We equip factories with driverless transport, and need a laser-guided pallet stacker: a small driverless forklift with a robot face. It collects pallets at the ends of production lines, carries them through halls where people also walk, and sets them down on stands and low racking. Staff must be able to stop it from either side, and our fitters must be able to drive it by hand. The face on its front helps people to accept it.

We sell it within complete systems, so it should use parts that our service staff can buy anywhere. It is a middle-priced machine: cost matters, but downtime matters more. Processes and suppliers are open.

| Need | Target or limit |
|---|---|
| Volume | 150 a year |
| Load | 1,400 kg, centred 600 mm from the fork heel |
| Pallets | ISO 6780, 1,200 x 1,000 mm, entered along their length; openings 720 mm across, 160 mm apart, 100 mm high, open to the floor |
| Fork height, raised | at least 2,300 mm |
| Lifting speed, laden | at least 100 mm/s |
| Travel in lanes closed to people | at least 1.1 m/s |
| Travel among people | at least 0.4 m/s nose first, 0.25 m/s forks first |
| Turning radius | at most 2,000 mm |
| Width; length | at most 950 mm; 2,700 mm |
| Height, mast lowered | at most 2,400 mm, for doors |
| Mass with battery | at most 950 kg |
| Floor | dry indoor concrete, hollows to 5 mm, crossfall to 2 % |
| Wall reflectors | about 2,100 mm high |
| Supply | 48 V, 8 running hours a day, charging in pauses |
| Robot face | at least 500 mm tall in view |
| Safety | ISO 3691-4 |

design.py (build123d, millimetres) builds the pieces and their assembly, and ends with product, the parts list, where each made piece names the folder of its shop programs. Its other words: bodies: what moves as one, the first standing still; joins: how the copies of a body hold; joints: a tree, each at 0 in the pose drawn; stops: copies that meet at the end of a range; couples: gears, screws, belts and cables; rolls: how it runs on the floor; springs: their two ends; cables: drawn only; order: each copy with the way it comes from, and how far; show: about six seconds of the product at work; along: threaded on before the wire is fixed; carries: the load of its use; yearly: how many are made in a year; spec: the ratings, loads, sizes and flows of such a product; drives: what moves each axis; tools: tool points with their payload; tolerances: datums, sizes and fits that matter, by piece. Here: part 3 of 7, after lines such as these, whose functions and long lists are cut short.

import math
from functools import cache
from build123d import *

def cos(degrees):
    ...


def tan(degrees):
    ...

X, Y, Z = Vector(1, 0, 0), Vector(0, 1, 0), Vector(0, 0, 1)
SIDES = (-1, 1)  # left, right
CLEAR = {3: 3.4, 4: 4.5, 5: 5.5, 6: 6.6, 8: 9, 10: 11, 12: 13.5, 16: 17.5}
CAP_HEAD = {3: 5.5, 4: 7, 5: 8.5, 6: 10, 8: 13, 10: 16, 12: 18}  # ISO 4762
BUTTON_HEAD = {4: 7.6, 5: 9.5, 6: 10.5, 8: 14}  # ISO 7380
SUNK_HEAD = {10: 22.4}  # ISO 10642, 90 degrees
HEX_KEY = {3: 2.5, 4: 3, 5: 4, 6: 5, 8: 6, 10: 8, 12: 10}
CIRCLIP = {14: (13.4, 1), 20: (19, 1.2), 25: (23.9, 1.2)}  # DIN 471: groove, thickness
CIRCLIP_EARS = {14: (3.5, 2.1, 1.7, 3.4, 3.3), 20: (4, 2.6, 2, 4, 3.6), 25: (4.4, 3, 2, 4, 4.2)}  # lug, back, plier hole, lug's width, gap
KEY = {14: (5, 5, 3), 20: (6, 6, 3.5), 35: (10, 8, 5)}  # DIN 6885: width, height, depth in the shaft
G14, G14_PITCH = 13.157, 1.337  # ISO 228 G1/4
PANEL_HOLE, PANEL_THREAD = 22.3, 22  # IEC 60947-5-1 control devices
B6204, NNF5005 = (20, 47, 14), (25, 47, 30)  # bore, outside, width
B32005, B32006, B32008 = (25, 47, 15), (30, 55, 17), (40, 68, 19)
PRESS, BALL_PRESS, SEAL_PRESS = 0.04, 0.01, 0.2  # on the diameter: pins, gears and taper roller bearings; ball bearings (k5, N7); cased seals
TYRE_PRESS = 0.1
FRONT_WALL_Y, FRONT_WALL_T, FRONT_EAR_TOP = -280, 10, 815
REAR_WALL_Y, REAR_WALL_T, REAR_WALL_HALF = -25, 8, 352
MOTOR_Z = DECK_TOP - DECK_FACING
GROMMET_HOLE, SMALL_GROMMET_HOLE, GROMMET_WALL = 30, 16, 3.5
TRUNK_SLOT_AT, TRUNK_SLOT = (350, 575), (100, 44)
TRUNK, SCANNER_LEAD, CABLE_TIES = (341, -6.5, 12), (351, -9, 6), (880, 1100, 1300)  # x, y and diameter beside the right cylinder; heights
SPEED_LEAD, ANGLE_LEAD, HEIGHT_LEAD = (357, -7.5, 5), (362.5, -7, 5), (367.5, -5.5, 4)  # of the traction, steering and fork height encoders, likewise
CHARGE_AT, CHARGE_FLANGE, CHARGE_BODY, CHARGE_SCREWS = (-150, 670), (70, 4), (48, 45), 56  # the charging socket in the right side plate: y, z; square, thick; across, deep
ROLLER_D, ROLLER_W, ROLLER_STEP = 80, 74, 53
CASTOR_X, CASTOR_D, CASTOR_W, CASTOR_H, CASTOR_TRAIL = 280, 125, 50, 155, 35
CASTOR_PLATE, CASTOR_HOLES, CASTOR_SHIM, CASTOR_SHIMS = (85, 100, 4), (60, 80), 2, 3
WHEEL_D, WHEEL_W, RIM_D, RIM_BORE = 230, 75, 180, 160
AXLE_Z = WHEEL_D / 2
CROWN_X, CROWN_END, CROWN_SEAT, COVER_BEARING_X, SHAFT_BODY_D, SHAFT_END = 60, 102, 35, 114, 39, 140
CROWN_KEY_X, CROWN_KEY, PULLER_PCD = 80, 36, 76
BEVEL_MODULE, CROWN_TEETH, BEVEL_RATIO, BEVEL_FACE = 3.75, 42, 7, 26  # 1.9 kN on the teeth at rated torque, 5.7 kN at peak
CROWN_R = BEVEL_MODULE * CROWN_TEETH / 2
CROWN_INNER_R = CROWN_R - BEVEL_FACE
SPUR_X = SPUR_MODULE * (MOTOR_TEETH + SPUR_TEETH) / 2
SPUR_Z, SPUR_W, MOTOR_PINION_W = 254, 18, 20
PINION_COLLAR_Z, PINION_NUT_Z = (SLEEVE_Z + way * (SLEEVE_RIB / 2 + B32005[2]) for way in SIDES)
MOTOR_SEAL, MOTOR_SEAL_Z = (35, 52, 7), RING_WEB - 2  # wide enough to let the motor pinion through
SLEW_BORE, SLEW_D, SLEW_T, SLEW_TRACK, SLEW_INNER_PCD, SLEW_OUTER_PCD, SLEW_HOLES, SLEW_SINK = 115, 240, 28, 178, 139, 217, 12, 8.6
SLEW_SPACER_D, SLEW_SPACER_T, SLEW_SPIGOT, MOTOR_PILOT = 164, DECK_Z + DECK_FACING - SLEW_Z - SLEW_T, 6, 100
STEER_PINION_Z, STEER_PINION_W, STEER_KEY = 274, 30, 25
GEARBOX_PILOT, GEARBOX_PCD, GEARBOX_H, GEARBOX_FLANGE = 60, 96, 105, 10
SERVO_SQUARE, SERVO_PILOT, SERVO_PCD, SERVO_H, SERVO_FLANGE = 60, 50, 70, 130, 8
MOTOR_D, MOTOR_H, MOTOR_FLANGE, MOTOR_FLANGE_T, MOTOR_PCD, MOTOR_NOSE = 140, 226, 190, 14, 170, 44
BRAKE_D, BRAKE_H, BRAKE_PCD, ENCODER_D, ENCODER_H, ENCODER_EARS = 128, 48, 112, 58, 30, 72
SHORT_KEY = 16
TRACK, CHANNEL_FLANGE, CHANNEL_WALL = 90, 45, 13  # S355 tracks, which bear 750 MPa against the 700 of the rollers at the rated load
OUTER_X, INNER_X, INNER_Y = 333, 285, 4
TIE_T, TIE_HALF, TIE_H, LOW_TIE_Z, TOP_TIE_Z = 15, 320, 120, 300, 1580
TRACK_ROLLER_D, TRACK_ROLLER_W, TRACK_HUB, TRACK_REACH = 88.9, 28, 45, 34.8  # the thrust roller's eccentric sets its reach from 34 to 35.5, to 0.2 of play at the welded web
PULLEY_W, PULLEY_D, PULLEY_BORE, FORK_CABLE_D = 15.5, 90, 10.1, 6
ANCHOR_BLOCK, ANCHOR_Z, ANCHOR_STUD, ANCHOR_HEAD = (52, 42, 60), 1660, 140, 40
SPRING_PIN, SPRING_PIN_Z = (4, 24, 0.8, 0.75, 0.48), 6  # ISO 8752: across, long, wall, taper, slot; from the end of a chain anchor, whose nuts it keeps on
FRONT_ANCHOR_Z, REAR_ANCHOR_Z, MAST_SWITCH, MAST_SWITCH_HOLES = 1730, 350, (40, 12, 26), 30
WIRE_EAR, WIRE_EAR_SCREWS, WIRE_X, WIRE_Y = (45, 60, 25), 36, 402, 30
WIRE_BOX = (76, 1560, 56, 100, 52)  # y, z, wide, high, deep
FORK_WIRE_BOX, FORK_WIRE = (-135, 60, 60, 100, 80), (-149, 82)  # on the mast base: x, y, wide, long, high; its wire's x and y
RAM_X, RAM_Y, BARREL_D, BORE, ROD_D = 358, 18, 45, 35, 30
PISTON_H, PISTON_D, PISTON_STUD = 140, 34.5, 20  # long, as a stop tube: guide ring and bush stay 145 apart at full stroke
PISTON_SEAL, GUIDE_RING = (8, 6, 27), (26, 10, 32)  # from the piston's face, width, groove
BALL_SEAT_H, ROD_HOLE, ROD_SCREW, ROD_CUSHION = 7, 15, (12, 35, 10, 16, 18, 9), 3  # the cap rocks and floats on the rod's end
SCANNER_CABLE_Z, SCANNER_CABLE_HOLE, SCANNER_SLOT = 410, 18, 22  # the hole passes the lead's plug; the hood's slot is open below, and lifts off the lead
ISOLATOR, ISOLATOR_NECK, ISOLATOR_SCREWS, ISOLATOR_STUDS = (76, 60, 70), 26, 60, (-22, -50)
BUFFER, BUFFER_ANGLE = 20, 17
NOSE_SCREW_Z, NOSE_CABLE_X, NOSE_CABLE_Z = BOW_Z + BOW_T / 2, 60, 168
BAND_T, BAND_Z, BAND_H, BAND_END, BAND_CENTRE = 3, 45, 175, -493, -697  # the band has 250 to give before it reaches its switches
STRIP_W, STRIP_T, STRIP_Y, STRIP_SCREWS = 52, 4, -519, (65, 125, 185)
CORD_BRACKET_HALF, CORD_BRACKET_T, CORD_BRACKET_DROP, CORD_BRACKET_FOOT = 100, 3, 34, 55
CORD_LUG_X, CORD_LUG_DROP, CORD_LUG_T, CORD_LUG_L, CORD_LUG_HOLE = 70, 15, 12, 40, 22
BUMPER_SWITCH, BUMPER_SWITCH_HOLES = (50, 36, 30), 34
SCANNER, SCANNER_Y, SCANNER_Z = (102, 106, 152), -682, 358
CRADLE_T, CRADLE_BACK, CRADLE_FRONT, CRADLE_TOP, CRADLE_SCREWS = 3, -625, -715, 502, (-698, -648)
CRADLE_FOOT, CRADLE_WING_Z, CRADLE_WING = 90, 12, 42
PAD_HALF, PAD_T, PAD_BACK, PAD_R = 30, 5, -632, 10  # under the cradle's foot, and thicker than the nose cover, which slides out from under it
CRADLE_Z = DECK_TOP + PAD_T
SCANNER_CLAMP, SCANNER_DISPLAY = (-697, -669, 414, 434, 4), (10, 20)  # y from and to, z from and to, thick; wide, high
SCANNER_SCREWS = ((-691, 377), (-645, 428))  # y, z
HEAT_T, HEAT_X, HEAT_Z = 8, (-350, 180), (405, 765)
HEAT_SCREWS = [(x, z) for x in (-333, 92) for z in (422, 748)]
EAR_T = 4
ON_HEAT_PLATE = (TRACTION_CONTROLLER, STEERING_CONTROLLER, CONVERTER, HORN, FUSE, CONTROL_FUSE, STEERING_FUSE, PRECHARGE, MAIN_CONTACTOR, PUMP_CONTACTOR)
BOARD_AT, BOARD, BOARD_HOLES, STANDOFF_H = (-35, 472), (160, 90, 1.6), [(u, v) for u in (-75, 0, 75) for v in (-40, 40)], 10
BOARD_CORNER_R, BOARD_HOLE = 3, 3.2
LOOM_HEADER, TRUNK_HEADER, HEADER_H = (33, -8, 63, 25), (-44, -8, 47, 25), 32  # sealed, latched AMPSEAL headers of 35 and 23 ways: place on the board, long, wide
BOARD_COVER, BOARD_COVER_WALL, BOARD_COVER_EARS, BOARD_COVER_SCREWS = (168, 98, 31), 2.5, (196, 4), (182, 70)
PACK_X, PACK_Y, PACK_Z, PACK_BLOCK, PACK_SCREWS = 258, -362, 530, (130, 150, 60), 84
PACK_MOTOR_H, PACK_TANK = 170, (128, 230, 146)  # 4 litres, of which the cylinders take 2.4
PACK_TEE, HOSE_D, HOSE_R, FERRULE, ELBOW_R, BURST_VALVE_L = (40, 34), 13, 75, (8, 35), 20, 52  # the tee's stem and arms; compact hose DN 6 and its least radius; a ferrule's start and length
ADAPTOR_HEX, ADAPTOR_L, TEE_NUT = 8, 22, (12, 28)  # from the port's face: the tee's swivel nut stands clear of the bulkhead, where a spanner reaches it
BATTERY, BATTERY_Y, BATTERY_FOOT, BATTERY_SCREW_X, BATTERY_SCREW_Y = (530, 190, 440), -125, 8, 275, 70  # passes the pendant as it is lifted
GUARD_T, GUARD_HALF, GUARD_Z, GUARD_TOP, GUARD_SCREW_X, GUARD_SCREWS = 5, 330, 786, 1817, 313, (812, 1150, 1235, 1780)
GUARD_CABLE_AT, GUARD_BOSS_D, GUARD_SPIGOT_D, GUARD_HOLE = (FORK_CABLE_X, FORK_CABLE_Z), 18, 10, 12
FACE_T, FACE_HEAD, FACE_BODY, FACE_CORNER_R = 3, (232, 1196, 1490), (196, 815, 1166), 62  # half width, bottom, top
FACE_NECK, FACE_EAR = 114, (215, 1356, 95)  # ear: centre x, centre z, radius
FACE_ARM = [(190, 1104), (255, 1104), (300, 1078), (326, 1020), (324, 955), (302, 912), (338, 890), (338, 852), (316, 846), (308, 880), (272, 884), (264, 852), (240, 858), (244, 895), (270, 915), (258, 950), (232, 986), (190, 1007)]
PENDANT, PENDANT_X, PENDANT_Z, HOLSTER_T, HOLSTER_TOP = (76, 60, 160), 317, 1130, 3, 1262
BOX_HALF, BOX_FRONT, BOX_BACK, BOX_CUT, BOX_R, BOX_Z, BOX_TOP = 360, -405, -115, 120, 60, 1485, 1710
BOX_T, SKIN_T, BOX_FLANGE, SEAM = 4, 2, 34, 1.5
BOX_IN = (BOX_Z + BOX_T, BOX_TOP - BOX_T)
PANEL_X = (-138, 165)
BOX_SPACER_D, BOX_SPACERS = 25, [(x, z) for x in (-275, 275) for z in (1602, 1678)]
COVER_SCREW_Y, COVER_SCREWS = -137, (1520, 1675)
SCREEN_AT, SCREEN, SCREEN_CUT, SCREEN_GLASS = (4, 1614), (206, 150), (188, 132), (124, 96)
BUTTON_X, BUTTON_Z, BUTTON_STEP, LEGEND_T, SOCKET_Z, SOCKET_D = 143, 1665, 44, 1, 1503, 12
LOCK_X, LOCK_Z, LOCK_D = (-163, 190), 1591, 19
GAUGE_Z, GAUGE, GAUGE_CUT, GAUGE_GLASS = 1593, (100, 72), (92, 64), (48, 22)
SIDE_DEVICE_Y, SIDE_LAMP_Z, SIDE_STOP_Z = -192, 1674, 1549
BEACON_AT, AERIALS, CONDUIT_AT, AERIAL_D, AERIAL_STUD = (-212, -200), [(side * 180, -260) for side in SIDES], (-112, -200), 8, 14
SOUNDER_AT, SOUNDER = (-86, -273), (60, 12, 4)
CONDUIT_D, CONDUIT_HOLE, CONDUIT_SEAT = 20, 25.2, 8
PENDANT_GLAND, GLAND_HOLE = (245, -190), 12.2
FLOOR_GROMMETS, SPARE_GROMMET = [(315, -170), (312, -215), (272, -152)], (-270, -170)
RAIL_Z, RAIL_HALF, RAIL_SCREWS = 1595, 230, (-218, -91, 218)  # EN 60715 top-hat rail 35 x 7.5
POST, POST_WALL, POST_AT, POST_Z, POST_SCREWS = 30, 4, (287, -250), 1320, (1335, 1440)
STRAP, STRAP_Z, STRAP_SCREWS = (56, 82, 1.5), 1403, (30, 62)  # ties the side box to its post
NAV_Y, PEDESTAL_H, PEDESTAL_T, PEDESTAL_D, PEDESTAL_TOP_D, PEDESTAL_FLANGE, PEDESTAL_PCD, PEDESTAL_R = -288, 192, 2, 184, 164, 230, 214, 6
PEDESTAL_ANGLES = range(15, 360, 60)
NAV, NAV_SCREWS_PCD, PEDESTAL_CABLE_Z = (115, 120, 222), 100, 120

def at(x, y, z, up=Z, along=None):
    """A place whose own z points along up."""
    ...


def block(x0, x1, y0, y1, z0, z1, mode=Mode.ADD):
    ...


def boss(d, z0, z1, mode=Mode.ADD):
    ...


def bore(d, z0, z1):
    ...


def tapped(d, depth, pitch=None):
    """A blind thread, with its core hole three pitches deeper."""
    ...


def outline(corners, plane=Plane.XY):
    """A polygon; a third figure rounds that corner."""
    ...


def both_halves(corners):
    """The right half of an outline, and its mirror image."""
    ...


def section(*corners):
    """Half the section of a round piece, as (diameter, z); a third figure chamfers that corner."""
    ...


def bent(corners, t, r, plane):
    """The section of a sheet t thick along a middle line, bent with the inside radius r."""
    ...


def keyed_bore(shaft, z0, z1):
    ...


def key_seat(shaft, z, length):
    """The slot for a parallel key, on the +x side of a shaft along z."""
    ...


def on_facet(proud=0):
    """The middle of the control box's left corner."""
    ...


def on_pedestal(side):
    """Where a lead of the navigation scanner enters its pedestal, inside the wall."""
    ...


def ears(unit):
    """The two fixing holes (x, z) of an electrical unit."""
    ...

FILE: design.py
@cache
def make_clamp_strip():
    with BuildPart() as strip:
        with BuildSketch(Plane.YZ):
            with Locations((0, BAND_Z + BAND_H / 2)):
                RectangleRounded(STRIP_W, BAND_H, 3)
            with Locations(*[(0, z) for z in STRIP_SCREWS]):
                Circle(CLEAR[6] / 2, mode=Mode.SUBTRACT)
        extrude(amount=STRIP_T / 2, both=True)
    return strip.part


@cache
def make_cord_bracket():
    """About its screw, with z out of the nose."""
    t, drop, foot, half = CORD_BRACKET_T, CORD_BRACKET_DROP, CORD_BRACKET_FOOT, CORD_BRACKET_HALF
    with BuildPart() as bracket:
        extrude(bent([(14, t / 2), (-drop - t / 2, t / 2), (-drop - t / 2, foot)], t, t, Plane.YZ), amount=half, both=True)
        extrude(outline(both_halves([(half, -drop - 10), (half, -3, 4), (45, -3, 10), (10, 13, 10)])), amount=foot, dir=Z, mode=Mode.INTERSECT)
        with Locations((0, 0), *[(side * CORD_LUG_X, -CORD_LUG_DROP) for side in SIDES]):
            Hole(CLEAR[6] / 2)
        with Locations(*[at(side * NOSE_CABLE_X + way * BUMPER_SWITCH_HOLES / 2, -drop, foot - 20, Y) for side in (-1, 0, 1) for way in SIDES]):
            Hole(CLEAR[4] / 2, 2 * t)
    return bracket.part


@cache
def make_scanner_cradle():
    t, mid, back, top = CRADLE_T, (SCANNER[0] + CRADLE_T) / 2, CRADLE_BACK - CRADLE_T / 2, CRADLE_TOP - CRADLE_Z
    wing = CRADLE_BACK - CRADLE_WING
    with BuildPart() as cradle:
        extrude(bent([(-mid, CRADLE_FRONT), (-mid, back), (mid, back), (mid, CRADLE_FRONT)], t, t, Plane.XY), amount=top, dir=Z)
        extrude(outline([(CRADLE_BACK + 5, CRADLE_WING_Z), (CRADLE_BACK + 5, top), (wing, top, 4), (wing, 48, 10), (CRADLE_FRONT + 1, 44, 10), (CRADLE_FRONT + 1, CRADLE_WING_Z, 4)], Plane.YZ), amount=2 * mid, both=True, mode=Mode.INTERSECT)
        extrude(bent([(back, CRADLE_WING_Z), (back, t / 2), (CRADLE_FRONT, t / 2)], t, t, Plane.YZ), amount=CRADLE_FOOT / 2, both=True)
        with Locations(*[(0, y) for y in CRADLE_SCREWS], *[at(0, y, z - CRADLE_Z, X) for y, z in SCANNER_SCREWS]):
            Hole(CLEAR[6] / 2)
        with Locations(at(0, CRADLE_BACK, SCANNER_CABLE_Z - CRADLE_Z, Y)):
            Hole(SCANNER_CABLE_HOLE / 2)
    return cradle.part


@cache
def make_cradle_pad():
    with BuildPart() as pad:
        extrude(outline(both_halves([(PAD_HALF, CRADLE_FRONT, PAD_R), (PAD_HALF, PAD_BACK, PAD_R)])), amount=PAD_T, dir=Z)
        with Locations(*[(0, y) for y in CRADLE_SCREWS]):
            Hole(CLEAR[6] / 2)
    return pad.part


@cache
def make_heat_plate():
    (x0, x1), (z0, z1) = HEAT_X, HEAT_Z
    with BuildPart() as plate:
        extrude(outline([(x0, z0, 8), (x1, z0, 8), (x1, z1, 8), (x0, z1, 8)], Plane.XZ), amount=HEAT_T, dir=-Y)
        with BuildSketch(Plane.XZ):
            with Locations(*HEAT_SCREWS):
                Circle(CLEAR[8] / 2)
            with Locations(*[hole for unit in ON_HEAT_PLATE for hole in ears(unit)]):
                Circle(5 / 2)  # M5
            with Locations(BOARD_AT):
                with Locations(*BOARD_HOLES):
                    Circle(3 / 2)  # M3
                with GridLocations(*BOARD_COVER_SCREWS, 2, 2):
                    Circle(4 / 2)  # M4
        extrude(amount=HEAT_T, mode=Mode.SUBTRACT)
    return plate.part


@cache
def make_output_board():  # drives the precharge relay, both contactors, the lowering valve and the horn
    with BuildPart() as board:
        with BuildSketch():
            RectangleRounded(*BOARD[:2], BOARD_CORNER_R)
            with Locations(*BOARD_HOLES):
                Circle(BOARD_HOLE / 2, mode=Mode.SUBTRACT)
        extrude(amount=BOARD[2])
    return board.part


@cache
def make_board_cover():  # its rim is bedded in sealant on the heat plate, and its windows close on the headers' flange seals
    (long, wide, high), wall, (over_ears, ear_t) = BOARD_COVER, BOARD_COVER_WALL, BOARD_COVER_EARS
    with BuildPart() as cover:
        rounded(long, wide, 6, 0, high)
        fillet(cover.edges().group_by(Axis.Z)[-1], 3)
        rounded(over_ears, wide, 6, 0, ear_t)
        rounded(long - 2 * wall, wide - 2 * wall, 6 - wall, 0, high - wall, Mode.SUBTRACT)
        with BuildSketch():
            for u, v, *size in (LOOM_HEADER, TRUNK_HEADER):
                with Locations((u, v)):
                    RectangleRounded(size[0] + 1.5, size[1] + 1.5, 1)
        extrude(amount=high, mode=Mode.SUBTRACT)
        with GridLocations(*BOARD_COVER_SCREWS, 2, 2):
            Hole(CLEAR[4] / 2)
    return cover.part


# ---------------------------------------------------------------- mast guard, face and control box

@cache
def make_mast_guard():
    with BuildPart() as guard:
        with BuildSketch(Plane.XZ):
            add(outline(both_halves([(GUARD_HALF, GUARD_Z, 8), (GUARD_HALF, GUARD_TOP, 8)])))
            with Locations(*[(side * GUARD_SCREW_X, z) for side in SIDES for z in GUARD_SCREWS]):
                Circle(GUARD_HOLE / 2, mode=Mode.SUBTRACT)  # room to grow with heat
            with Locations(*BOX_SPACERS):
                Circle(GROMMET_HOLE / 2, mode=Mode.SUBTRACT)
            with Locations(GUARD_CABLE_AT):
                Circle(CONDUIT_HOLE / 2, mode=Mode.SUBTRACT)
        extrude(amount=GUARD_T)
    return guard.part


@cache
def make_face_panel():
    """The cut-out robot: head, ears, neck, body and arms."""
    with BuildPart() as panel:
        with BuildSketch(Plane.XZ):
            add(outline([(*c, 9) for c in FACE_ARM]))
            with Locations(FACE_EAR[:2]):
                Circle(FACE_EAR[2])
            mirror(about=Plane.YZ)
            for half, low, high in (FACE_HEAD, FACE_BODY):
                with Locations((0, (low + high) / 2)):
                    RectangleRounded(2 * half, high - low, FACE_CORNER_R)
            with Locations((0, (FACE_BODY[2] + FACE_HEAD[1]) / 2)):
                Rectangle(2 * FACE_NECK, 60)
        extrude(amount=FACE_T, dir=-Y)
    return panel.part


@cache
def make_guard_boss():  # welded on the upright, so that no hole breaks the rollers' track; the screw seats on its spigot, and spares the plastic
    top = TIE_T + GUARD_T
    with BuildPart() as stud:
        revolve(section((0, 0), (GUARD_BOSS_D, 0), (GUARD_BOSS_D, TIE_T, 0.5), (GUARD_SPIGOT_D, TIE_T), (GUARD_SPIGOT_D, top, 0.5), (0, top)), Axis.Z)
        with Locations((0, 0, top)):
            tapped(6, 12)
    return stud.part


@cache
def make_box_spacer():
    with BuildPart() as spacer:
        boss(BOX_SPACER_D, 0, -BOX_BACK - TIE_T)
        Hole(CLEAR[10] / 2)
    return spacer.part


@cache
def make_pendant_holster():
    t, half = HOLSTER_T, PENDANT[0] / 2
    with BuildPart() as holster:
        extrude(bent([(-t / 2, HOLSTER_TOP), (-t / 2, PENDANT_Z - t / 2), (-45, PENDANT_Z - t / 2)], t, t, Plane.YZ), amount=half, both=True)
        with Locations(*[at(GUARD_SCREW_X - PENDANT_X, 0, z, Y) for z in GUARD_SCREWS[1:3]]):
            Hole(CLEAR[6] / 2)
    return holster.part


def box_plan():
    return outline(both_halves([(BOX_HALF - BOX_CUT, BOX_FRONT, BOX_R + SKIN_T), (BOX_HALF, BOX_FRONT + BOX_CUT, BOX_R + SKIN_T), (BOX_HALF, BOX_BACK, 3)]))


@cache
def make_box_floor():
    with BuildPart() as floor:
        extrude(box_plan(), amount=BOX_T, dir=Z)
        with Locations(*FLOOR_GROMMETS, SPARE_GROMMET):
            Hole(GROMMET_HOLE / 2)
        with Locations(POST_AT):
            Hole(SMALL_GROMMET_HOLE / 2)  # the side box's cable comes up its post
        with Locations(PENDANT_GLAND):
            Hole(GLAND_HOLE / 2)
        with Locations(SOUNDER_AT):
            Hole(PANEL_HOLE / 2)
    return floor.part


@cache
def make_box_roof():
    with BuildPart() as roof:
        extrude(box_plan(), amount=BOX_T, dir=Z)
        with Locations((0, NAV_Y)):
            Hole(GROMMET_HOLE / 2)
        with Locations(CONDUIT_AT):
            Hole(CONDUIT_HOLE / 2)
        with Locations(BEACON_AT):
            Hole(PANEL_HOLE / 2)
        with Locations(*AERIALS):
            Hole(CLEAR[AERIAL_D] / 2)
        with Locations((0, NAV_Y)):
            with PolarLocations(PEDESTAL_PCD / 2, len(PEDESTAL_ANGLES), PEDESTAL_ANGLES[0]):
                Hole(4 / 2)  # M4
    return roof.part


@cache
def make_box_back():
    x, y = BOX_HALF - SKIN_T - BOX_T / 2, BOX_BACK - BOX_T / 2
    with BuildPart() as back:
        extrude(bent([(-x, BOX_BACK - BOX_FLANGE), (-x, y), (x, y), (x, BOX_BACK - BOX_FLANGE)], BOX_T, BOX_T, Plane.XY.offset(BOX_IN[0])), amount=BOX_IN[1] - BOX_IN[0], dir=Z)
        with Locations(*[at(x, BOX_BACK, z, Y) for x, z in BOX_SPACERS]):
            Hole(CLEAR[10] / 2)
        with Locations(*[at(x, BOX_BACK, RAIL_Z, Y) for x in RAIL_SCREWS], *[at(0, COVER_SCREW_Y, z, X) for z in COVER_SCREWS]):
            Hole(4 / 2)  # M4
    return back.part


@cache
def make_box_panel():
    with BuildPart() as panel:
        block(*PANEL_X, 0, SKIN_T, *BOX_IN)
        with BuildSketch(Plane.XZ):
            with Locations(SCREEN_AT):
                RectangleRounded(SCREEN_CUT[0] + 0.6, SCREEN_CUT[1] + 0.6, 1)
            with Locations(*[(BUTTON_X, BUTTON_Z - k * BUTTON_STEP) for k in range(4)]):
                Circle(PANEL_HOLE / 2)
            with Locations((BUTTON_X, SOCKET_Z)):
                Circle(SOCKET_D / 2 + 0.15)
        extrude(amount=-SKIN_T, mode=Mode.SUBTRACT)
    return panel.part


def box_cover(side):
    """The sheet round one end of the control box, with its screws, lock and lamp."""
    end, half_t = PANEL_X[side > 0] + side * SEAM, SKIN_T / 2
    x, y, cut = BOX_HALF - half_t, BOX_FRONT + half_t, BOX_CUT - SKIN_T * tan(22.5) * cos(45)
    line = [(end, y), (side * (x - cut), y), (side * x, y + cut), (side * x, BOX_BACK - 1)]
    extrude(bent(line, SKIN_T, BOX_R, Plane.XY.offset(BOX_IN[0] + 0.5)), amount=BOX_IN[1] - BOX_IN[0] - 1, dir=Z)
    with Locations(*[at(side * BOX_HALF, COVER_SCREW_Y, z, X) for z in COVER_SCREWS]):
        Hole(CLEAR[4] / 2, 5)
    with Locations(at(side * BOX_HALF, SIDE_DEVICE_Y, SIDE_LAMP_Z, X)):
        Hole(PANEL_HOLE / 2, 5)
    with Locations(at(LOCK_X[side > 0], BOX_FRONT, LOCK_Z, Y)):
        Hole(LOCK_D / 2 + 0.15, 5)


@cache
def make_box_cover_left():
    with BuildPart() as cover:
        box_cover(-1)
        with Locations(at(-BOX_HALF, SIDE_DEVICE_Y, SIDE_STOP_Z, X)):
            Hole(PANEL_HOLE / 2, 5)
        with Locations(on_facet()):
            Box(GAUGE_CUT[0] + 0.6, GAUGE_CUT[1] + 0.6, 10, mode=Mode.SUBTRACT)
    return cover.part


@cache
def make_box_cover_right():
    with BuildPart() as cover:
        box_cover(1)
    return cover.part


@cache
def make_station_post():
    with BuildPart() as post:
        with BuildSketch():
            RectangleRounded(POST, POST, POST_WALL + 1)
            RectangleRounded(POST - 2 * POST_WALL, POST - 2 * POST_WALL, 1, mode=Mode.SUBTRACT)
        extrude(amount=BOX_Z - POST_Z)
        with Locations(*[at(0, -POST / 2, z - POST_Z, -Y) for z in POST_SCREWS], *[at(-POST / 2, 0, STRAP_Z + way * STRAP_SCREWS[1] / 2 - POST_Z, -X) for way in SIDES]):
            bore(4, 0, -POST_WALL)  # M4
        with Locations(at(0, -POST / 2, sum(POST_SCREWS) / 2 - POST_Z, -Y)):
            bore(SMALL_GROMMET_HOLE, 0, -POST_WALL)
    return post.part


@cache
def make_station_strap():
    with BuildPart() as strap:
        rounded(*STRAP[:2], 3, 0, STRAP[2])
        with GridLocations(*STRAP_SCREWS, 2, 2):
            Hole(CLEAR[4] / 2)
    return strap.part


def pedestal_line():
    """The middle line of the pedestal's wall, as (radius, z)."""
    half_t = PEDESTAL_T / 2
    return [(GROMMET_HOLE / 2, PEDESTAL_H - half_t), (PEDESTAL_TOP_D / 2 - half_t, PEDESTAL_H - half_t), (PEDESTAL_D / 2 - half_t, half_t), (PEDESTAL_FLANGE / 2, half_t)]


@cache
def make_pedestal():
    with BuildPart() as pedestal:
        revolve(bent(pedestal_line(), PEDESTAL_T, PEDESTAL_R, Plane.XZ), Axis.Z)
        with PolarLocations(PEDESTAL_PCD / 2, len(PEDESTAL_ANGLES), PEDESTAL_ANGLES[0]):
            Hole(CLEAR[4] / 2, 5)
        with Locations((0, 0, PEDESTAL_H)):
            with PolarLocations(NAV_SCREWS_PCD / 2, 4, 45):
                Hole(CLEAR[6] / 2, 5)
        with Locations(*[on_pedestal(side) for side in SIDES]):
            Hole(SMALL_GROMMET_HOLE / 2, 5)
    return pedestal.part


# ---------------------------------------------------------------- standard parts

def hexagon(across, z0, z1, mode=Mode.ADD):
    with BuildSketch(Plane.XY.offset(min(z0, z1))) as sketch:
        RegularPolygon(across / 2, 6, major_radius=False)
    extrude(sketch.sketch, amount=abs(z1 - z0), dir=Z, mode=mode)


def rounded(wide, long, r, z0, z1, mode=Mode.ADD):
    with BuildSketch(Plane.XY.offset(min(z0, z1))) as sketch:
        RectangleRounded(wide, long, r)
    extrude(sketch.sketch, amount=abs(z1 - z0), dir=Z, mode=mode)


@cache
def make_cap_screw(d, length):
    with BuildPart() as screw:
        revolve(section((0, -length), (d, -length, 0.1 * d), (d, 0), (CAP_HEAD[d], 0), (CAP_HEAD[d], d, 0.08 * d), (0, d)), Axis.Z)
        hexagon(HEX_KEY[d], 0.45 * d, d, Mode.SUBTRACT)
    return screw.part


@cache
def make_button_screw(d, length):
    head, high = BUTTON_HEAD[d], 0.55 * d
    with BuildPart() as screw:
        revolve(section((0, -length), (d, -length, 0.1 * d), (d, 0), (head, 0), (head, 0.15 * high), (0.88 * head, 0.45 * high), (0.5 * head, high), (0, high)), Axis.Z)
        hexagon(max(HEX_KEY[d] - 1, 2.5), 0.3 * high, high, Mode.SUBTRACT)
    return screw.part


@cache
def make_sunk_screw(d, length):
    """About the top of its head."""
    high = (SUNK_HEAD[d] - d) / 2
    with BuildPart() as screw:
        revolve(section((0, -length), (d, -length, 0.1 * d), (d, -high), (SUNK_HEAD[d], 0), (0, 0)), Axis.Z)
        hexagon(HEX_KEY[d] - 2, -0.6 * high, 0, Mode.SUBTRACT)
    return screw.part


@cache
def make_set_screw(d, length):
    with BuildPart() as screw:
        revolve(section((0, -length), (d, -length, 0.1 * d), (d, 0), (0, 0)), Axis.Z)
        hexagon(d / 2, -0.65 * d, 0, Mode.SUBTRACT)
    return screw.part


@cache
def make_o_ring(inside, cord):
    with BuildPart() as ring:
        Torus((inside + cord) / 2, cord / 2)
    return ring.part


@cache
def make_nut(d, across, high):
    with BuildPart() as nut:
        hexagon(across, 0, high)
        Hole(d / 2)
    return nut.part


@cache
def make_ring(inside, outside, high):
    """A washer, shim or legend disc."""
    with BuildPart() as ring:
        boss(outside, 0, high)
        Hole(inside / 2)
    return ring.part


@cache
def make_dowel(d, length):
    with BuildPart() as dowel:
        revolve(section((0, 0), (d, 0, 0.1 * d), (d, length, 0.1 * d), (0, length)), Axis.Z)
    return dowel.part


@cache
def make_circlip(shaft):
    (groove, t), (lug, back, hole, wide, gap) = CIRCLIP[shaft], CIRCLIP_EARS[shaft]
    inner, across = groove / 2, gap / 2 + wide / 2
    with BuildPart() as clip:
        with BuildSketch() as flat:
            with Locations((0, 0.2 * back)):
                Circle(inner + 0.8 * back)
            with Locations((-across, -0.6 * inner), (across, -0.6 * inner)):
                Rectangle(wide, inner + lug, align=(Align.CENTER, Align.MAX))
            Circle(inner + lug, mode=Mode.INTERSECT)
            Circle(inner, mode=Mode.SUBTRACT)
            Rectangle(gap, inner + 2 * lug, align=(Align.CENTER, Align.MAX), mode=Mode.SUBTRACT)
            fillet(flat.vertices(), 0.15 * back)
            down = math.sqrt((inner + lug - hole) ** 2 - across ** 2)
            with Locations((-across, -down), (across, -down)):
                Circle(hole / 2, mode=Mode.SUBTRACT)
        extrude(amount=t)
    return clip.part


@cache
def make_guide_ring():
    start, wide, groove = GUIDE_RING
    with BuildPart() as ring:
        boss(BORE - 0.06, 0.1, wide - 0.1)
        Hole(groove / 2)
        block(0, BORE, -1, 1, 0, wide, Mode.SUBTRACT)
    return ring.part


@cache
def make_key(shaft, length):
    """As it lies on the +x side of a shaft along z."""
    wide, high, deep = KEY[shaft]
    with BuildPart() as key:
        with BuildSketch(Plane((shaft / 2 - deep, 0, 0), x_dir=Z, z_dir=X)):
            SlotOverall(length, wide)
        extrude(amount=high)
    return key.part


def make_ball_inner(size):
    return make_ring(size[0], size[0] + 0.32 * (size[1] - size[0]), size[2])


def make_ball_outer(size):
    return make_ring(size[0] + 0.32 * (size[1] - size[0]) + 0.2, size[1], size[2])


@cache
def make_taper_outer(size):
    """Its back lies on z = 0."""
    d, outside, wide = size
    with BuildPart() as ring:
        revolve(section((outside - 0.34 * (outside - d), 0), (outside, 0, 0.6), (outside, 0.77 * wide), (outside - 0.16 * (outside - d), 0.77 * wide)), Axis.Z)
    return ring.part

@cache
def make_taper_inner(size):
    d, outside, wide = size
    across = outside - d
    with BuildPart() as ring:
        revolve(section((d, 0), (d + 0.3 * across, 0), (d + 0.3 * across, 0.154 * wide), (outside - 0.304 * across - 0.1, 0.154 * wide), (outside - 0.16 * across - 0.1, 0.77 * wide), (d + 0.45 * across, 0.85 * wide), (d + 0.45 * across, wide), (d, wide, 0.6)), Axis.Z)
    return ring.part


@cache
def make_lip_seal(inside, outside, high):
    with BuildPart() as seal:
        revolve(section((inside + 2, 0), (outside + SEAL_PRESS, 0), (outside + SEAL_PRESS, high), (outside - 3, high), (outside - 3, 2), (inside + 4, 2), (inside + 3, high), (inside, high - 1.5)), Axis.Z)
    return seal.part


@cache
def make_piston_seal():
    start, wide, groove = PISTON_SEAL
    with BuildPart() as seal:
        revolve(section((groove, 0.2), (groove + 2.5, 0.2), ((groove + BORE) / 2, 3), (BORE - 2, 0.2), (BORE + 1.2, 0.2), (PISTON_D, wide), (groove, wide)), Axis.Z)
    return seal.part


@cache
def make_ball_washer():
    with BuildPart() as washer:
        revolve(section((13, 0), (24, 0), (24, 1.4), (13, 1.4 + 5.5 * tan(30))), Axis.Z)
    return washer.part


@cache
def make_ball_seat():  # DIN 6319 D, as it lies on its washer
    with BuildPart() as seat:
        revolve(section((14.2, 1.4 + 4.9 * tan(30)), (22, 1.4 + tan(30)), (24, 1.4 + tan(30)), (24, BALL_SEAT_H), (14.2, BALL_SEAT_H)), Axis.Z)
    return seat.part


@cache
def make_spring_pin():
    d, long, wall, taper, slot = SPRING_PIN
    with BuildPart() as pin:
        with Locations((0, 0, -long / 2)):
            Cylinder(d / 2, long)
            chamfer(pin.edges().filter_by(GeomType.CIRCLE), taper, wall / 2)
            Cylinder(d / 2 - wall, long, mode=Mode.SUBTRACT)
        with Locations((0, -d / 2, -long / 2)):
            Box(slot, d, long, mode=Mode.SUBTRACT)
    return pin.part


@cache
def make_grommet(panel, hole=GROMMET_HOLE):
    inside, rim = hole - 2 * GROMMET_WALL, hole + 3
    with BuildPart() as grommet:
        revolve(section((inside, -3), (rim, -3, 1), (rim, 0), (hole, 0), (hole, panel), (rim, panel), (rim, panel + 3, 1), (inside, panel + 3)), Axis.Z)
    return grommet.part


@cache
def make_blind_grommet(panel):
    with BuildPart() as grommet:
        add(make_grommet(panel))
        boss(GROMMET_HOLE - GROMMET_WALL, -3, -1.5)
    return grommet.part


@cache
def make_wrapped_bush(inside, outside, long):
    with BuildPart() as bush:
        revolve(section((inside, -long / 2, 0.3), (outside + PRESS, -long / 2, 0.5), (outside + PRESS, long / 2, 0.5), (inside, long / 2, 0.3)), Axis.Z)
    return bush.part


@cache
def make_cable_gland(grip):
    """M12 x 1.5, drawn tight on its cable."""
    with BuildPart() as gland:
        revolve(section((0, -8), (12, -8), (12, 6), (16.7, 6), (16.7, 16), (12, 21), (0, 21)), Axis.Z)
        hexagon(15, 0, 5)
        Hole(grip / 2)
    return gland.part


@cache
def make_conduit_gland():
    """M25 x 1.5: the conduit ends in its socket, and its seal grips the cable."""
    with BuildPart() as gland:
        revolve(section((0, -10), (25, -10, 1), (25, 0), (28, 0), (28, 22, 2), (0, 22)), Axis.Z)
        hexagon(30, 0, 7)
        bore(CONDUIT_D + 0.5, CONDUIT_SEAT, 22)
        Hole(FORK_CABLE_D / 2)
    return gland.part


@cache
def make_edge_trim():
    """Lines the trunk's slot in the rear bulkhead."""
    long, wide = TRUNK_SLOT
    with BuildPart() as trim:
        for z, grow, high in ((-2.5, 5, 2.5), (0, 0, REAR_WALL_T), (REAR_WALL_T, 5, 2.5)):
            with BuildSketch(Plane.XY.offset(z)):
                SlotOverall(long + grow, wide + grow, rotation=90)
                SlotOverall(long - 2 * GROMMET_WALL, wide - 2 * GROMMET_WALL, rotation=90, mode=Mode.SUBTRACT)
            extrude(amount=high)
    return trim.part


@cache
def make_cable_tie():
    """About the right cylinder's axis: round its barrel, the trunk, and the leads of the safety scanner and the encoders."""
    with BuildPart() as tie:
        for grow, mode in ((1.3, Mode.ADD), (0, Mode.SUBTRACT)):
            bundle = [(Vector(x - RAM_X, y - RAM_Y), d / 2 + grow) for x, y, d in ((RAM_X, RAM_Y, BARREL_D), TRUNK, SCANNER_LEAD, ANGLE_LEAD, HEIGHT_LEAD)]
            corners = []
            for (a, ra), (b, rb) in zip(bundle, bundle[1:] + bundle[:1]):
                out = (b - a).normalized().rotate(Axis.Z, -math.degrees(math.acos((ra - rb) / (b - a).length)))
                corners += [tuple(a + out * ra)[:2], tuple(b + out * rb)[:2]]
            with BuildSketch():
                Polygon(*corners, align=None)
                for centre, r in bundle:
                    with Locations(centre):
                        Circle(r)
            extrude(amount=4.8, mode=mode)
        block(BARREL_D / 2 + 0.6, BARREL_D / 2 + 5.6, -4, 4, -1.5, 6.3)
    return tie.part


@cache
def make_hood_buffer():
    with BuildPart() as buffer:
        boss(BUFFER, 0, BUFFER)
        bore(6, 0, 6)
        bore(6, BUFFER - 6, BUFFER)
    return buffer.part


@cache
def make_standoff():
    with BuildPart() as standoff:
        hexagon(5.5, 0, STANDOFF_H)
        boss(3, -6, 0)
        bore(3, STANDOFF_H - 7, STANDOFF_H)
    return standoff.part


@cache
def make_eye(male):
    """An M6 eye bolt, or an M6 eye nut."""
    with BuildPart() as eye:
        boss(14, 0, 12)
        with Locations(at(0, 0, 19, X)):
            Torus(7, 2.5)
        if male:
            boss(6, -10, 0)
        else:
            bore(6, 0, 10)
    return eye.part


@cache
def make_shoulder_screw(d, long, thread, thread_l, head, high):
    """About the end of its shoulder."""
    with BuildPart() as screw:
        revolve(section((0, -thread_l), (thread, -thread_l, 0.8), (thread, 0), (d, 0), (d, long), (head, long), (head, long + high, 0.6), (0, long + high)), Axis.Z)
        hexagon(d / 2, long + high - 4, long + high, Mode.SUBTRACT)
    return screw.part


# ---------------------------------------------------------------- bought units: running gear and drives

@cache
def make_load_roller():
    half, rib, seat = ROLLER_W / 2, ROLLER_W / 2 - B6204[2], B6204[1] - BALL_PRESS
    with BuildPart() as roller:
        revolve(section((seat, -half), (ROLLER_D, -half, 3), (ROLLER_D, half, 3), (seat, half), (seat, rib), (41, rib), (41, -rib), (seat, -rib)), Axis.Z)
    return roller.part


@cache
def make_castor_plate():
    wide, long, t = CASTOR_PLATE
    with BuildPart() as plate:
        rounded(wide, long, 8, -t, 0)
        with GridLocations(*CASTOR_HOLES, 2, 2):
            Hole(CLEAR[8] / 2)
        revolve(section((0, -t), (60, -t), (60, -14.8), (16, -14.8), (16, -21.2), (26, -21.2), (26, -24), (0, -24)), Axis.Z)  # race and king pin
    return plate.part


@cache
def make_castor_fork():
    axle, half = CASTOR_D / 2 - CASTOR_H, CASTOR_W / 2 + 2
    with BuildPart() as fork:
        extrude(outline([(32, -15), (32, -35, 10), (16 - CASTOR_TRAIL, axle - 16, 12), (-16 - CASTOR_TRAIL, axle - 16, 12), (-16 - CASTOR_TRAIL, -45), (-32, -15)], Plane.YZ), amount=half + 5, both=True)
        block(-half, half, -100, 100, -21, -CASTOR_H, Mode.SUBTRACT)
        Hole(16.2 / 2)
        with Locations(at(0, -CASTOR_TRAIL, axle, X)):
            boss(15, -half - 10, half + 10)
    return fork.part


@cache
def make_castor_wheel():
    half = CASTOR_W / 2
    with BuildPart() as wheel:
        revolve(section((15.2, -half - 1.8), (32, -half - 1.8), (40, -8), (92, -8), (98, -half), (CASTOR_D, -half, 4), (CASTOR_D, half, 4), (98, half), (92, 8), (40, 8), (32, half + 1.8), (15.2, half + 1.8)), Axis.Z)
    return wheel.part


@cache
def make_tyre():
    with BuildPart() as tyre:
        boss(WHEEL_D, -WHEEL_W / 2, WHEEL_W / 2)
        fillet(tyre.edges().filter_by(GeomType.CIRCLE), 7)
        Hole((RIM_D - TYRE_PRESS) / 2)
    return tyre.part


@cache
def make_bevel_pinion():
    (groove, clip), heel = CIRCLIP[20], 2 * CROWN_R / BEVEL_RATIO
    journal, collar, nut, seat, top = B32005[0] + 0.015, *(z - AXLE_Z for z in (PINION_COLLAR_Z, PINION_NUT_Z - 1, SPUR_Z, SPUR_Z + SPUR_W))
    with BuildPart() as pinion:
        revolve(section((0, CROWN_INNER_R), (2 * CROWN_INNER_R / BEVEL_RATIO, CROWN_INNER_R), (heel, CROWN_R), (heel, collar - 3), (31, collar - 3), (31, collar), (journal, collar), (journal, nut), (25, nut), (25, seat, 0.5),
                        (20.02, seat), (20.02, top), (groove, top), (groove, top + clip + 0.1), (20, top + clip + 0.1), (20, top + 3, 0.5), (0, top + 3)), Axis.Z)  # M25 x 1.5 above the bearings
        key_seat(20, seat + SPUR_W / 2, SHORT_KEY)
    return pinion.part


@cache
def make_crown_wheel():
    cone, web = lambda r: (2 * r, SPUR_X + r / BEVEL_RATIO + 0.1), CROWN_END - 14
    with BuildPart() as crown:
        revolve(section((0, CROWN_X), (58, CROWN_X, 1), (58, web), (2 * CROWN_INNER_R - 8, web), cone(CROWN_INNER_R), cone(CROWN_R), (2 * CROWN_R, CROWN_END - 3, 1), (2 * CROWN_INNER_R, CROWN_END), (0, CROWN_END)), Axis.Z)
        keyed_bore(CROWN_SEAT, CROWN_X, CROWN_END)
        with GridLocations(0, PULLER_PCD, 1, 2):
            Hole(8 / 2)  # M8, for a puller
    return crown.part


@cache
def make_lock_nut(d, outside):
    with BuildPart() as nut:
        revolve(section((d, 0), (outside - 7, 0), (outside, 2), (outside, 7), (d, 7)), Axis.Z)
        with PolarLocations(outside / 2, 4):
            Box(4, 5, 20, mode=Mode.SUBTRACT)
    return nut.part


@cache
def make_end_cap():
    with BuildPart() as cap:
        boss(B32006[1] + SEAL_PRESS, -8, 0)
        bore(B32006[1] - 5, -8, -2)
    return cap.part


@cache
def make_oil_plug():
    with BuildPart() as plug:
        revolve(section((0, -12), (G14, -12, 1), (G14, 0), (18, 0), (18, 4, 0.5), (0, 4)), Axis.Z)
        hexagon(6, -2, 4, Mode.SUBTRACT)
    return plug.part


@cache
def make_slewing_outer():
    track, mid = SLEW_TRACK + 0.5, SLEW_T / 2
    with BuildPart() as ring:
        revolve(section((track, 0), (SLEW_D, 0, 1.4), (SLEW_D, SLEW_T, 1.4), (track, SLEW_T), (track, mid + 8), (track + 16, mid), (track, mid - 8)), Axis.Z)
        with Locations((0, 0, SLEW_T)):
            with PolarLocations(SLEW_OUTER_PCD / 2, SLEW_HOLES):
                CounterBoreHole(CLEAR[8] / 2, 14 / 2, SLEW_SINK)
    return ring.part


@cache
def make_slewing_inner():
    track, mid = SLEW_TRACK - 0.5, SLEW_T / 2
    with BuildPart() as ring:
        revolve(section((SLEW_BORE, 0, 1.4), (track, 0), (track, mid - 8), (SLEW_TRACK, mid - 8), (SLEW_TRACK + 16, mid), (SLEW_TRACK, mid + 8), (track, mid + 8), (track, SLEW_T), (SLEW_BORE, SLEW_T, 1.4)), Axis.Z)
        with PolarLocations(SLEW_INNER_PCD / 2, SLEW_HOLES):
            Hole(8 / 2)
    return ring.part


@cache
def make_motor_stator():
    with BuildPart() as motor:
        revolve(section((25.1, -MOTOR_NOSE), (MOTOR_PILOT - 0.05, -MOTOR_NOSE, 1), (MOTOR_PILOT - 0.05, 0), (MOTOR_FLANGE, 0), (MOTOR_FLANGE, MOTOR_FLANGE_T, 1), (MOTOR_D, MOTOR_FLANGE_T), (MOTOR_D, MOTOR_H, 3), (25.1, MOTOR_H),
                        (25.1, 185), (82, 185), (82, 35), (25.1, 35)), Axis.Z)
        block(60, 100, -45, 45, 130, 190)
        with Locations(*[at(100, y, 160, X) for y in (-28, 0, 28)]):
            boss(12, 0, 12)  # U, V, W
        with PolarLocations(MOTOR_PCD / 2, 4, 45):
            bore(CLEAR[8], 0, MOTOR_FLANGE_T)
        with PolarLocations(BRAKE_PCD / 2, 3, 90):
            bore(6, MOTOR_H - 16, MOTOR_H)
    return motor.part


@cache
def make_motor_rotor():
    seat, (groove, clip) = SPUR_Z - 1 - MOTOR_Z, CIRCLIP[14]
    shoulder, brake = seat + MOTOR_PINION_W, MOTOR_H + BRAKE_H
    with BuildPart() as rotor:
        revolve(section((0, seat - 3.5), (14, seat - 3.5, 0.5), (14, seat - clip - 0.1), (groove, seat - clip - 0.1), (groove, seat), (14, seat), (14, shoulder), (MOTOR_SEAL[0], shoulder, 1.5),
                        (MOTOR_SEAL[0], -MOTOR_NOSE - 3), (25, -MOTOR_NOSE - 3), (25, 35.2), (34, 35.2), (34, 50), (81, 50), (81, 170),
                        (34, 170), (34, 184.8), (25, 184.8), (25, MOTOR_H + 2), (20, MOTOR_H + 2), (20, brake + 2), (10, brake + 2), (10, brake + 22, 0.5), (0, brake + 22)), Axis.Z)
        key_seat(14, seat + MOTOR_PINION_W / 2, SHORT_KEY)
        key_seat(20, MOTOR_H + 13, SHORT_KEY)
    return rotor.part


@cache
def make_brake_body():
    with BuildPart() as brake:
        revolve(section((36, 0), (BRAKE_D, 0), (BRAKE_D, BRAKE_H, 2), (36, BRAKE_H), (36, 13.2), (98, 13.2), (98, 6.8), (36, 6.8)), Axis.Z)
        with PolarLocations(BRAKE_PCD / 2, 3, 90):
            Hole(CLEAR[6] / 2)
        with GridLocations(ENCODER_EARS, 0, 2, 1):
            bore(4, BRAKE_H - 10, BRAKE_H)
        block(-10, 10, -BRAKE_D / 2 - 10, 2 - BRAKE_D / 2, 16, 36)
        with Locations((0, -BRAKE_D / 2 - 5)):
            boss(8, 36, 110)  # the hand release, for towing
            boss(20, 110, 130)
    return brake.part


@cache
def make_brake_disc():
    with BuildPart() as disc:
        boss(34, 2, 24)
        boss(96, 7, 13)
        keyed_bore(20, 2, 24)
    return disc.part


@cache
def make_encoder_body():
    with BuildPart() as encoder:
        boss(ENCODER_D, 0, ENCODER_H)
        rounded(ENCODER_EARS + 12, 14, 5, 0, 3)
        bore(22, 0, 24)
        bore(44, 10, 14)
        with GridLocations(ENCODER_EARS, 0, 2, 1):
            Hole(CLEAR[4] / 2)
    return encoder.part


@cache
def make_encoder_disc():
    with BuildPart() as disc:
        boss(21.8, 2, 22)
        boss(42, 11, 13)
        Hole(10 / 2)
    return disc.part


@cache
def make_gearbox_case():
    with BuildPart() as case:
        revolve(section((25.1, -4), (GEARBOX_PILOT - 0.05, -4, 0.5), (GEARBOX_PILOT - 0.05, 0), (110, 0), (110, GEARBOX_FLANGE), (80, GEARBOX_FLANGE), (80, GEARBOX_H), (SERVO_PILOT, GEARBOX_H), (SERVO_PILOT, GEARBOX_H - 4),
                        (28.1, GEARBOX_H - 4), (28.1, 74), (62, 74), (62, 14), (25.1, 14)), Axis.Z)
        with PolarLocations(GEARBOX_PCD / 2, 4, 45):
            Hole(CLEAR[6] / 2)
        with PolarLocations(SERVO_PCD / 2, 4, 45):
            bore(5, GEARBOX_H - 12, GEARBOX_H)
    return case.part


@cache
def make_gearbox_output():
    seat, (groove, clip) = STEER_PINION_Z - MOTOR_Z, CIRCLIP[20]
    with BuildPart() as carrier:
        revolve(section((0, seat - 4), (20, seat - 4, 0.5), (20, seat - clip - 0.1), (groove, seat - clip - 0.1), (groove, seat), (20, seat), (20, seat + STEER_PINION_W), (25, seat + STEER_PINION_W), (25, 14.2), (61, 14.2), (61, 66), (0, 66)), Axis.Z)
        key_seat(20, seat + STEER_PINION_W / 2, STEER_KEY)
    return carrier.part


@cache
def make_gearbox_input():
    with BuildPart() as sun:
        revolve(section((0, 66.2), (36, 66.2), (36, 73.8), (28, 73.8), (28, 99), (0, 99)), Axis.Z)
        keyed_bore(14, 75, 99)
    return sun.part


@cache
def make_servo_stator():
    half = SERVO_SQUARE / 2
    with BuildPart() as servo:
        rounded(SERVO_SQUARE, SERVO_SQUARE, 3, 0, SERVO_FLANGE)
        extrude(outline(both_halves([(12, -half), (half, -12), (half, 12), (12, half)])), amount=SERVO_H, dir=Z)
        boss(SERVO_PILOT - 0.05, -3, 0)
        bore(14.1, -3, 20)
        bore(36, 20, 90)
        block(-10, 10, -half - 16, -half, 85, 120)  # power and encoder plugs
        with PolarLocations(SERVO_PCD / 2, 4, 45):
            Hole(CLEAR[5] / 2)
    return servo.part


@cache
def make_servo_rotor():
    with BuildPart() as rotor:
        boss(14, -28, 21)
        boss(35, 20.2, 89.8)
        key_seat(14, -17, SHORT_KEY)
    return rotor.part


@cache
def make_barrel_sensor(d, length, nut_z):
    """A threaded sensor whose face lies on z = 0, with its lock nut."""
    with BuildPart() as sensor:
        boss(d, 0, length)
        hexagon(d + 5, nut_z, nut_z + 4)
    return sensor.part


@cache
def make_track_hub():
    """The weld-on hub of a combined roller, with its side thrust roller on an eccentric pin."""
    with BuildPart() as hub:
        revolve(section((0, -CHANNEL_WALL), (TRACK_HUB, -CHANNEL_WALL, 1), (TRACK_HUB, 0), (62, 0), (62, 2.8), (56, 2.8), (56, TRACK_ROLLER_W + 3.2), (62, TRACK_ROLLER_W + 3.2), (62, TRACK_ROLLER_W + 4), (0, TRACK_ROLLER_W + 4)), Axis.Z)
        with Locations(at(0, 0, TRACK_REACH - 12, X)):
            boss(24, -10, 10)
    return hub.part


@cache
def make_track_ring():
    with BuildPart() as ring:
        revolve(section((56.1, 3), (TRACK_ROLLER_D, 3, 1), (TRACK_ROLLER_D, 3 + TRACK_ROLLER_W, 3), (56.1, 3 + TRACK_ROLLER_W)), Axis.Z)
    return ring.part


@cache
def make_chain_anchor():
    with BuildPart() as anchor:
        revolve(section((0, -ANCHOR_STUD), (16, -ANCHOR_STUD, 1.5), (16, 0), (23, 4), (23, ANCHOR_HEAD, 3), (0, ANCHOR_HEAD)), Axis.Z)
        with Locations(at(0, 0, ANCHOR_HEAD - 11, X)):
            boss(5, -14, 14)  # the chain's end pin
        with Locations(at(0, 0, SPRING_PIN_Z - ANCHOR_STUD, Y)):
            Hole(SPRING_PIN[0] / 2)
    return anchor.part


@cache
def make_burst_valve():
    with BuildPart() as valve:
        revolve(section((0, -12), (G14, -12, 1), (G14, 0), (19, 0), (19, 26), (G14, 26), (G14, BURST_VALVE_L), (0, BURST_VALVE_L)), Axis.Z)
        hexagon(19, 26, 40)
        Hole(6 / 2)
    return valve.part


@cache
def make_breather():
    with BuildPart() as breather:
        revolve(section((0, -4), (5, -4, 0.5), (5, 0), (7, 0), (7, 5, 1), (0, 5)), Axis.Z)
        hexagon(8, 0, 3)
        bore(2.5, -4, 3)
    return breather.part


@cache
def make_port_adaptor():
    with BuildPart() as adaptor:
        revolve(section((0, -12), (G14, -12, 1), (G14, ADAPTOR_L), (0, ADAPTOR_L)), Axis.Z)
        hexagon(19, 0, ADAPTOR_HEX)
        Hole(6 / 2)
    return adaptor.part


@cache
def make_hose_tee():
    """About the pack's port; its swivel nut is screwed on the adaptor."""
    (stem, arm), (start, end) = PACK_TEE, TEE_NUT
    with BuildPart() as tee:
        hexagon(19, start, end)
        boss(14, end, stem)
        block(-11, 11, -11, 11, stem - 10, stem + 10)
        bore(G14, start, ADAPTOR_L)
        bore(6, start, stem)
        with Locations(at(0, 0, stem, X)):
            boss(G14, -arm, arm)
            Hole(6 / 2)
    return tee.part


def ferrule(elbow=False):
    """Where the ferrule of a hose end begins; an elbow turns toward -y."""
    return at(0, -ELBOW_R, FERRULE[0] + ELBOW_R, -Y) if elbow else at(0, 0, FERRULE[0])


@cache
def make_hose_end(elbow=False):
    """A swivel nut and its crimped ferrule, about the end of the stud that it is screwed on."""
    start, long = FERRULE
    with BuildPart() as end:
        hexagon(19, -10, start)
        bore(G14, -10, 0)
        if elbow:
            with BuildSketch(Plane.XY.offset(start)):
                Circle(10 / 2)
                Circle(6 / 2, mode=Mode.SUBTRACT)
            revolve(axis=Axis((0, -ELBOW_R, start), X), revolution_arc=90)
        bore(6, 0, start)
        with Locations(ferrule(elbow)):
            boss(19, 0, long)
            bore(6, 0, long)
    return end.part


@cache
def make_power_pack():
    """About its port: motor above the valve block, pump and tank below."""
    wide, deep, high = PACK_BLOCK
    with BuildPart() as pack:
        block(-wide / 2, wide / 2, -deep, 0, -high / 2, high / 2)
        with Locations((0, PACK_Y - FRONT_WALL_Y)):
            boss(115, high / 2, high / 2 + PACK_MOTOR_H)
        chamfer(pack.edges().group_by(Axis.Z)[-1], 8)
        with BuildSketch(Plane((0, -10 - PACK_TANK[1] / 2, -high / 2))):
            RectangleRounded(*PACK_TANK[:2], 12)
        extrude(amount=-PACK_TANK[2])
        with Locations((30, 18 - PACK_TANK[1])):
            boss(36, -high / 2, 0)  # filler cap with breather
        with Locations(*[(0, PACK_Y - FRONT_WALL_Y + way * 25, high / 2 + PACK_MOTOR_H) for way in SIDES]):
            boss(12, 0, 14)  # terminals
        with Locations(at(-25, -deep, 0, -Y)):
            boss(38, 0, 55)  # coil of the lowering valve
        with Locations(at(30, -deep, 0, -Y)):
            boss(22, 0, 28)  # relief valve
        with Locations(at(0, 0, 0, Y)):
            bore(G14, -15, 0)
            with GridLocations(PACK_SCREWS, 0, 2, 1):
                bore(10, -20, 0)
    return pack.part


# ---------------------------------------------------------------- bought units: electrics

@cache
def make_unit(unit, studs=0, plunger=0):
    """A cased electrical unit on a base with two ears; studs: its power terminals; plunger: a push rod on its front."""
    wide, high, deep = unit[2:]
    with BuildPart() as case:
        rounded(wide, high, 4, 0, EAR_T)
        rounded(wide, high - 28, 5, 0, deep)
        fillet(case.edges().group_by(Axis.Z)[-1], 3)
        with GridLocations(0, high - 14, 1, 2):
            Hole(CLEAR[5] / 2)
        for k in range(studs):
            with Locations(stud(unit, k, studs)):
                boss(12, deep, deep + 10)
        if plunger:
            boss(24, deep, deep + plunger)
    return case.part


def stud(unit, k, count):
    """Where a power terminal stands on its unit: two one above the other, more in a row."""
    wide, high = unit[2:4]
    return (0, (0.5 - k) * (high - 56)) if count == 2 else ((k - (count - 1) / 2) * wide / count, 30 - high / 2)


@cache
def make_battery():
    wide, deep, high = BATTERY
    with BuildPart() as battery:
        rounded(wide, deep, 6, 0, high)
        rounded(2 * BATTERY_SCREW_X + 20, deep - 20, 8, 0, BATTERY_FOOT)
        with GridLocations(2 * BATTERY_SCREW_X, 2 * BATTERY_SCREW_Y, 2, 2):
            Hole(CLEAR[8] / 2)
        with GridLocations(60, 0, 2, 1):
            boss(26, high, high + 18)
        with Locations(*[at(side * 220, 0, high + 10, Y) for side in SIDES]):
            Torus(18, 5)  # lifting eyes
    return battery.part


@cache
def make_height_encoder():
    y, z, wide, high, deep = WIRE_BOX
    with BuildPart() as encoder:
        add(make_unit(WIRE_BOX))
        with Locations((-10, 0)):
            boss(76, deep - 1, deep + 36)  # the wire's drum
        with Locations(at(WIRE_Y - y, 0, WIRE_X - OUTER_X, Y)):
            boss(10, 0, 48)
    return encoder.part


@cache
def make_fork_encoder():
    x, y, wide, long, high = FORK_WIRE_BOX
    with BuildPart() as encoder:
        add(make_unit(FORK_WIRE_BOX))
        with Locations((FORK_WIRE[0] - x, FORK_WIRE[1] - y)):
            boss(10, high, high + 15)
    return encoder.part


@cache
def make_isolator_body():
    wide, deep, high = ISOLATOR
    with BuildPart() as isolator:
        rounded(wide, deep, 6, -high, 0)
        boss(ISOLATOR_NECK, 0, 36)
        boss(12, 36, 60)
        with Locations(*[at(wide / 2, 0, z, X) for z in ISOLATOR_STUDS]):
            boss(12, 0, 12)
        with GridLocations(ISOLATOR_SCREWS, 0, 2, 1):
            bore(5, -10, 0)
    return isolator.part


@cache
def make_isolator_knob():
    with BuildPart() as knob:
        boss(40, 50, 66)
        fillet(knob.edges().group_by(Axis.Z)[-1], 8)
        bore(12, 50, 60)
    return knob.part


@cache
def make_charging_socket():
    (square, thick), (across, deep) = CHARGE_FLANGE, CHARGE_BODY
    with BuildPart() as socket:
        rounded(square, square, 6, 0, thick)
        revolve(section((0, -deep), (across, -deep, 2), (across, 10), (across + 6, 10), (across + 6, 15, 2), (0, 15)), Axis.Z)
        block(-12, 12, across / 2 - 2, across / 2 + 8, thick, 14)  # the cap's hinge
        with GridLocations(CHARGE_SCREWS, CHARGE_SCREWS, 2, 2):
            Hole(CLEAR[5] / 2)
    return socket.part


@cache
def make_mast_switch():
    wide, deep, high = MAST_SWITCH
    with BuildPart() as switch:
        rounded(wide, deep, 2, 0, high)
        with GridLocations(MAST_SWITCH_HOLES, 0, 2, 1):
            Hole(CLEAR[4] / 2)
    return switch.part


@cache
def make_bumper_switch():
    wide, deep, high = BUMPER_SWITCH
    with BuildPart() as switch:
        rounded(wide, deep, 4, 0, high)
        with Locations(at(0, deep / 2, high / 2, Y)):
            boss(8, 0, 10)  # pull rod
        with GridLocations(BUMPER_SWITCH_HOLES, 0, 2, 1):
            bore(4, 0, 12)
    return switch.part


@cache
def make_scanner_body():
    wide, deep, high = SCANNER
    with BuildPart() as scanner:
        extrude(outline(both_halves([(wide / 2, -deep / 2, 38), (wide / 2, deep / 2, 4)])), amount=high - 4, dir=Z)
        block(-wide, wide, -deep, 24, 82, high, Mode.SUBTRACT)
        with Locations((0, -8)):
            bore(96, 82, high)
        with Locations(*[at(side * wide / 2, y - SCANNER_Y, z - SCANNER_Z, X * side) for side in SIDES for y, z in SCANNER_SCREWS]):
            bore(6, -10, 0)
        add(make_scanner_display(), mode=Mode.SUBTRACT)
    return scanner.part


@cache
def make_scanner_display():
    wide, high = SCANNER_DISPLAY
    with BuildPart() as display:
        block(-wide / 2, wide / 2, -SCANNER[1] / 2, 3 - SCANNER[1] / 2, 82 - high, 82)
    return display.part


@cache
def make_scanner_clamp():
    front, back, low, high, thick = SCANNER_CLAMP
    with BuildPart() as clamp:
        rounded(back - front, high - low, 3, 0, thick)
        boss(7, thick, thick + 2)
    return clamp.part
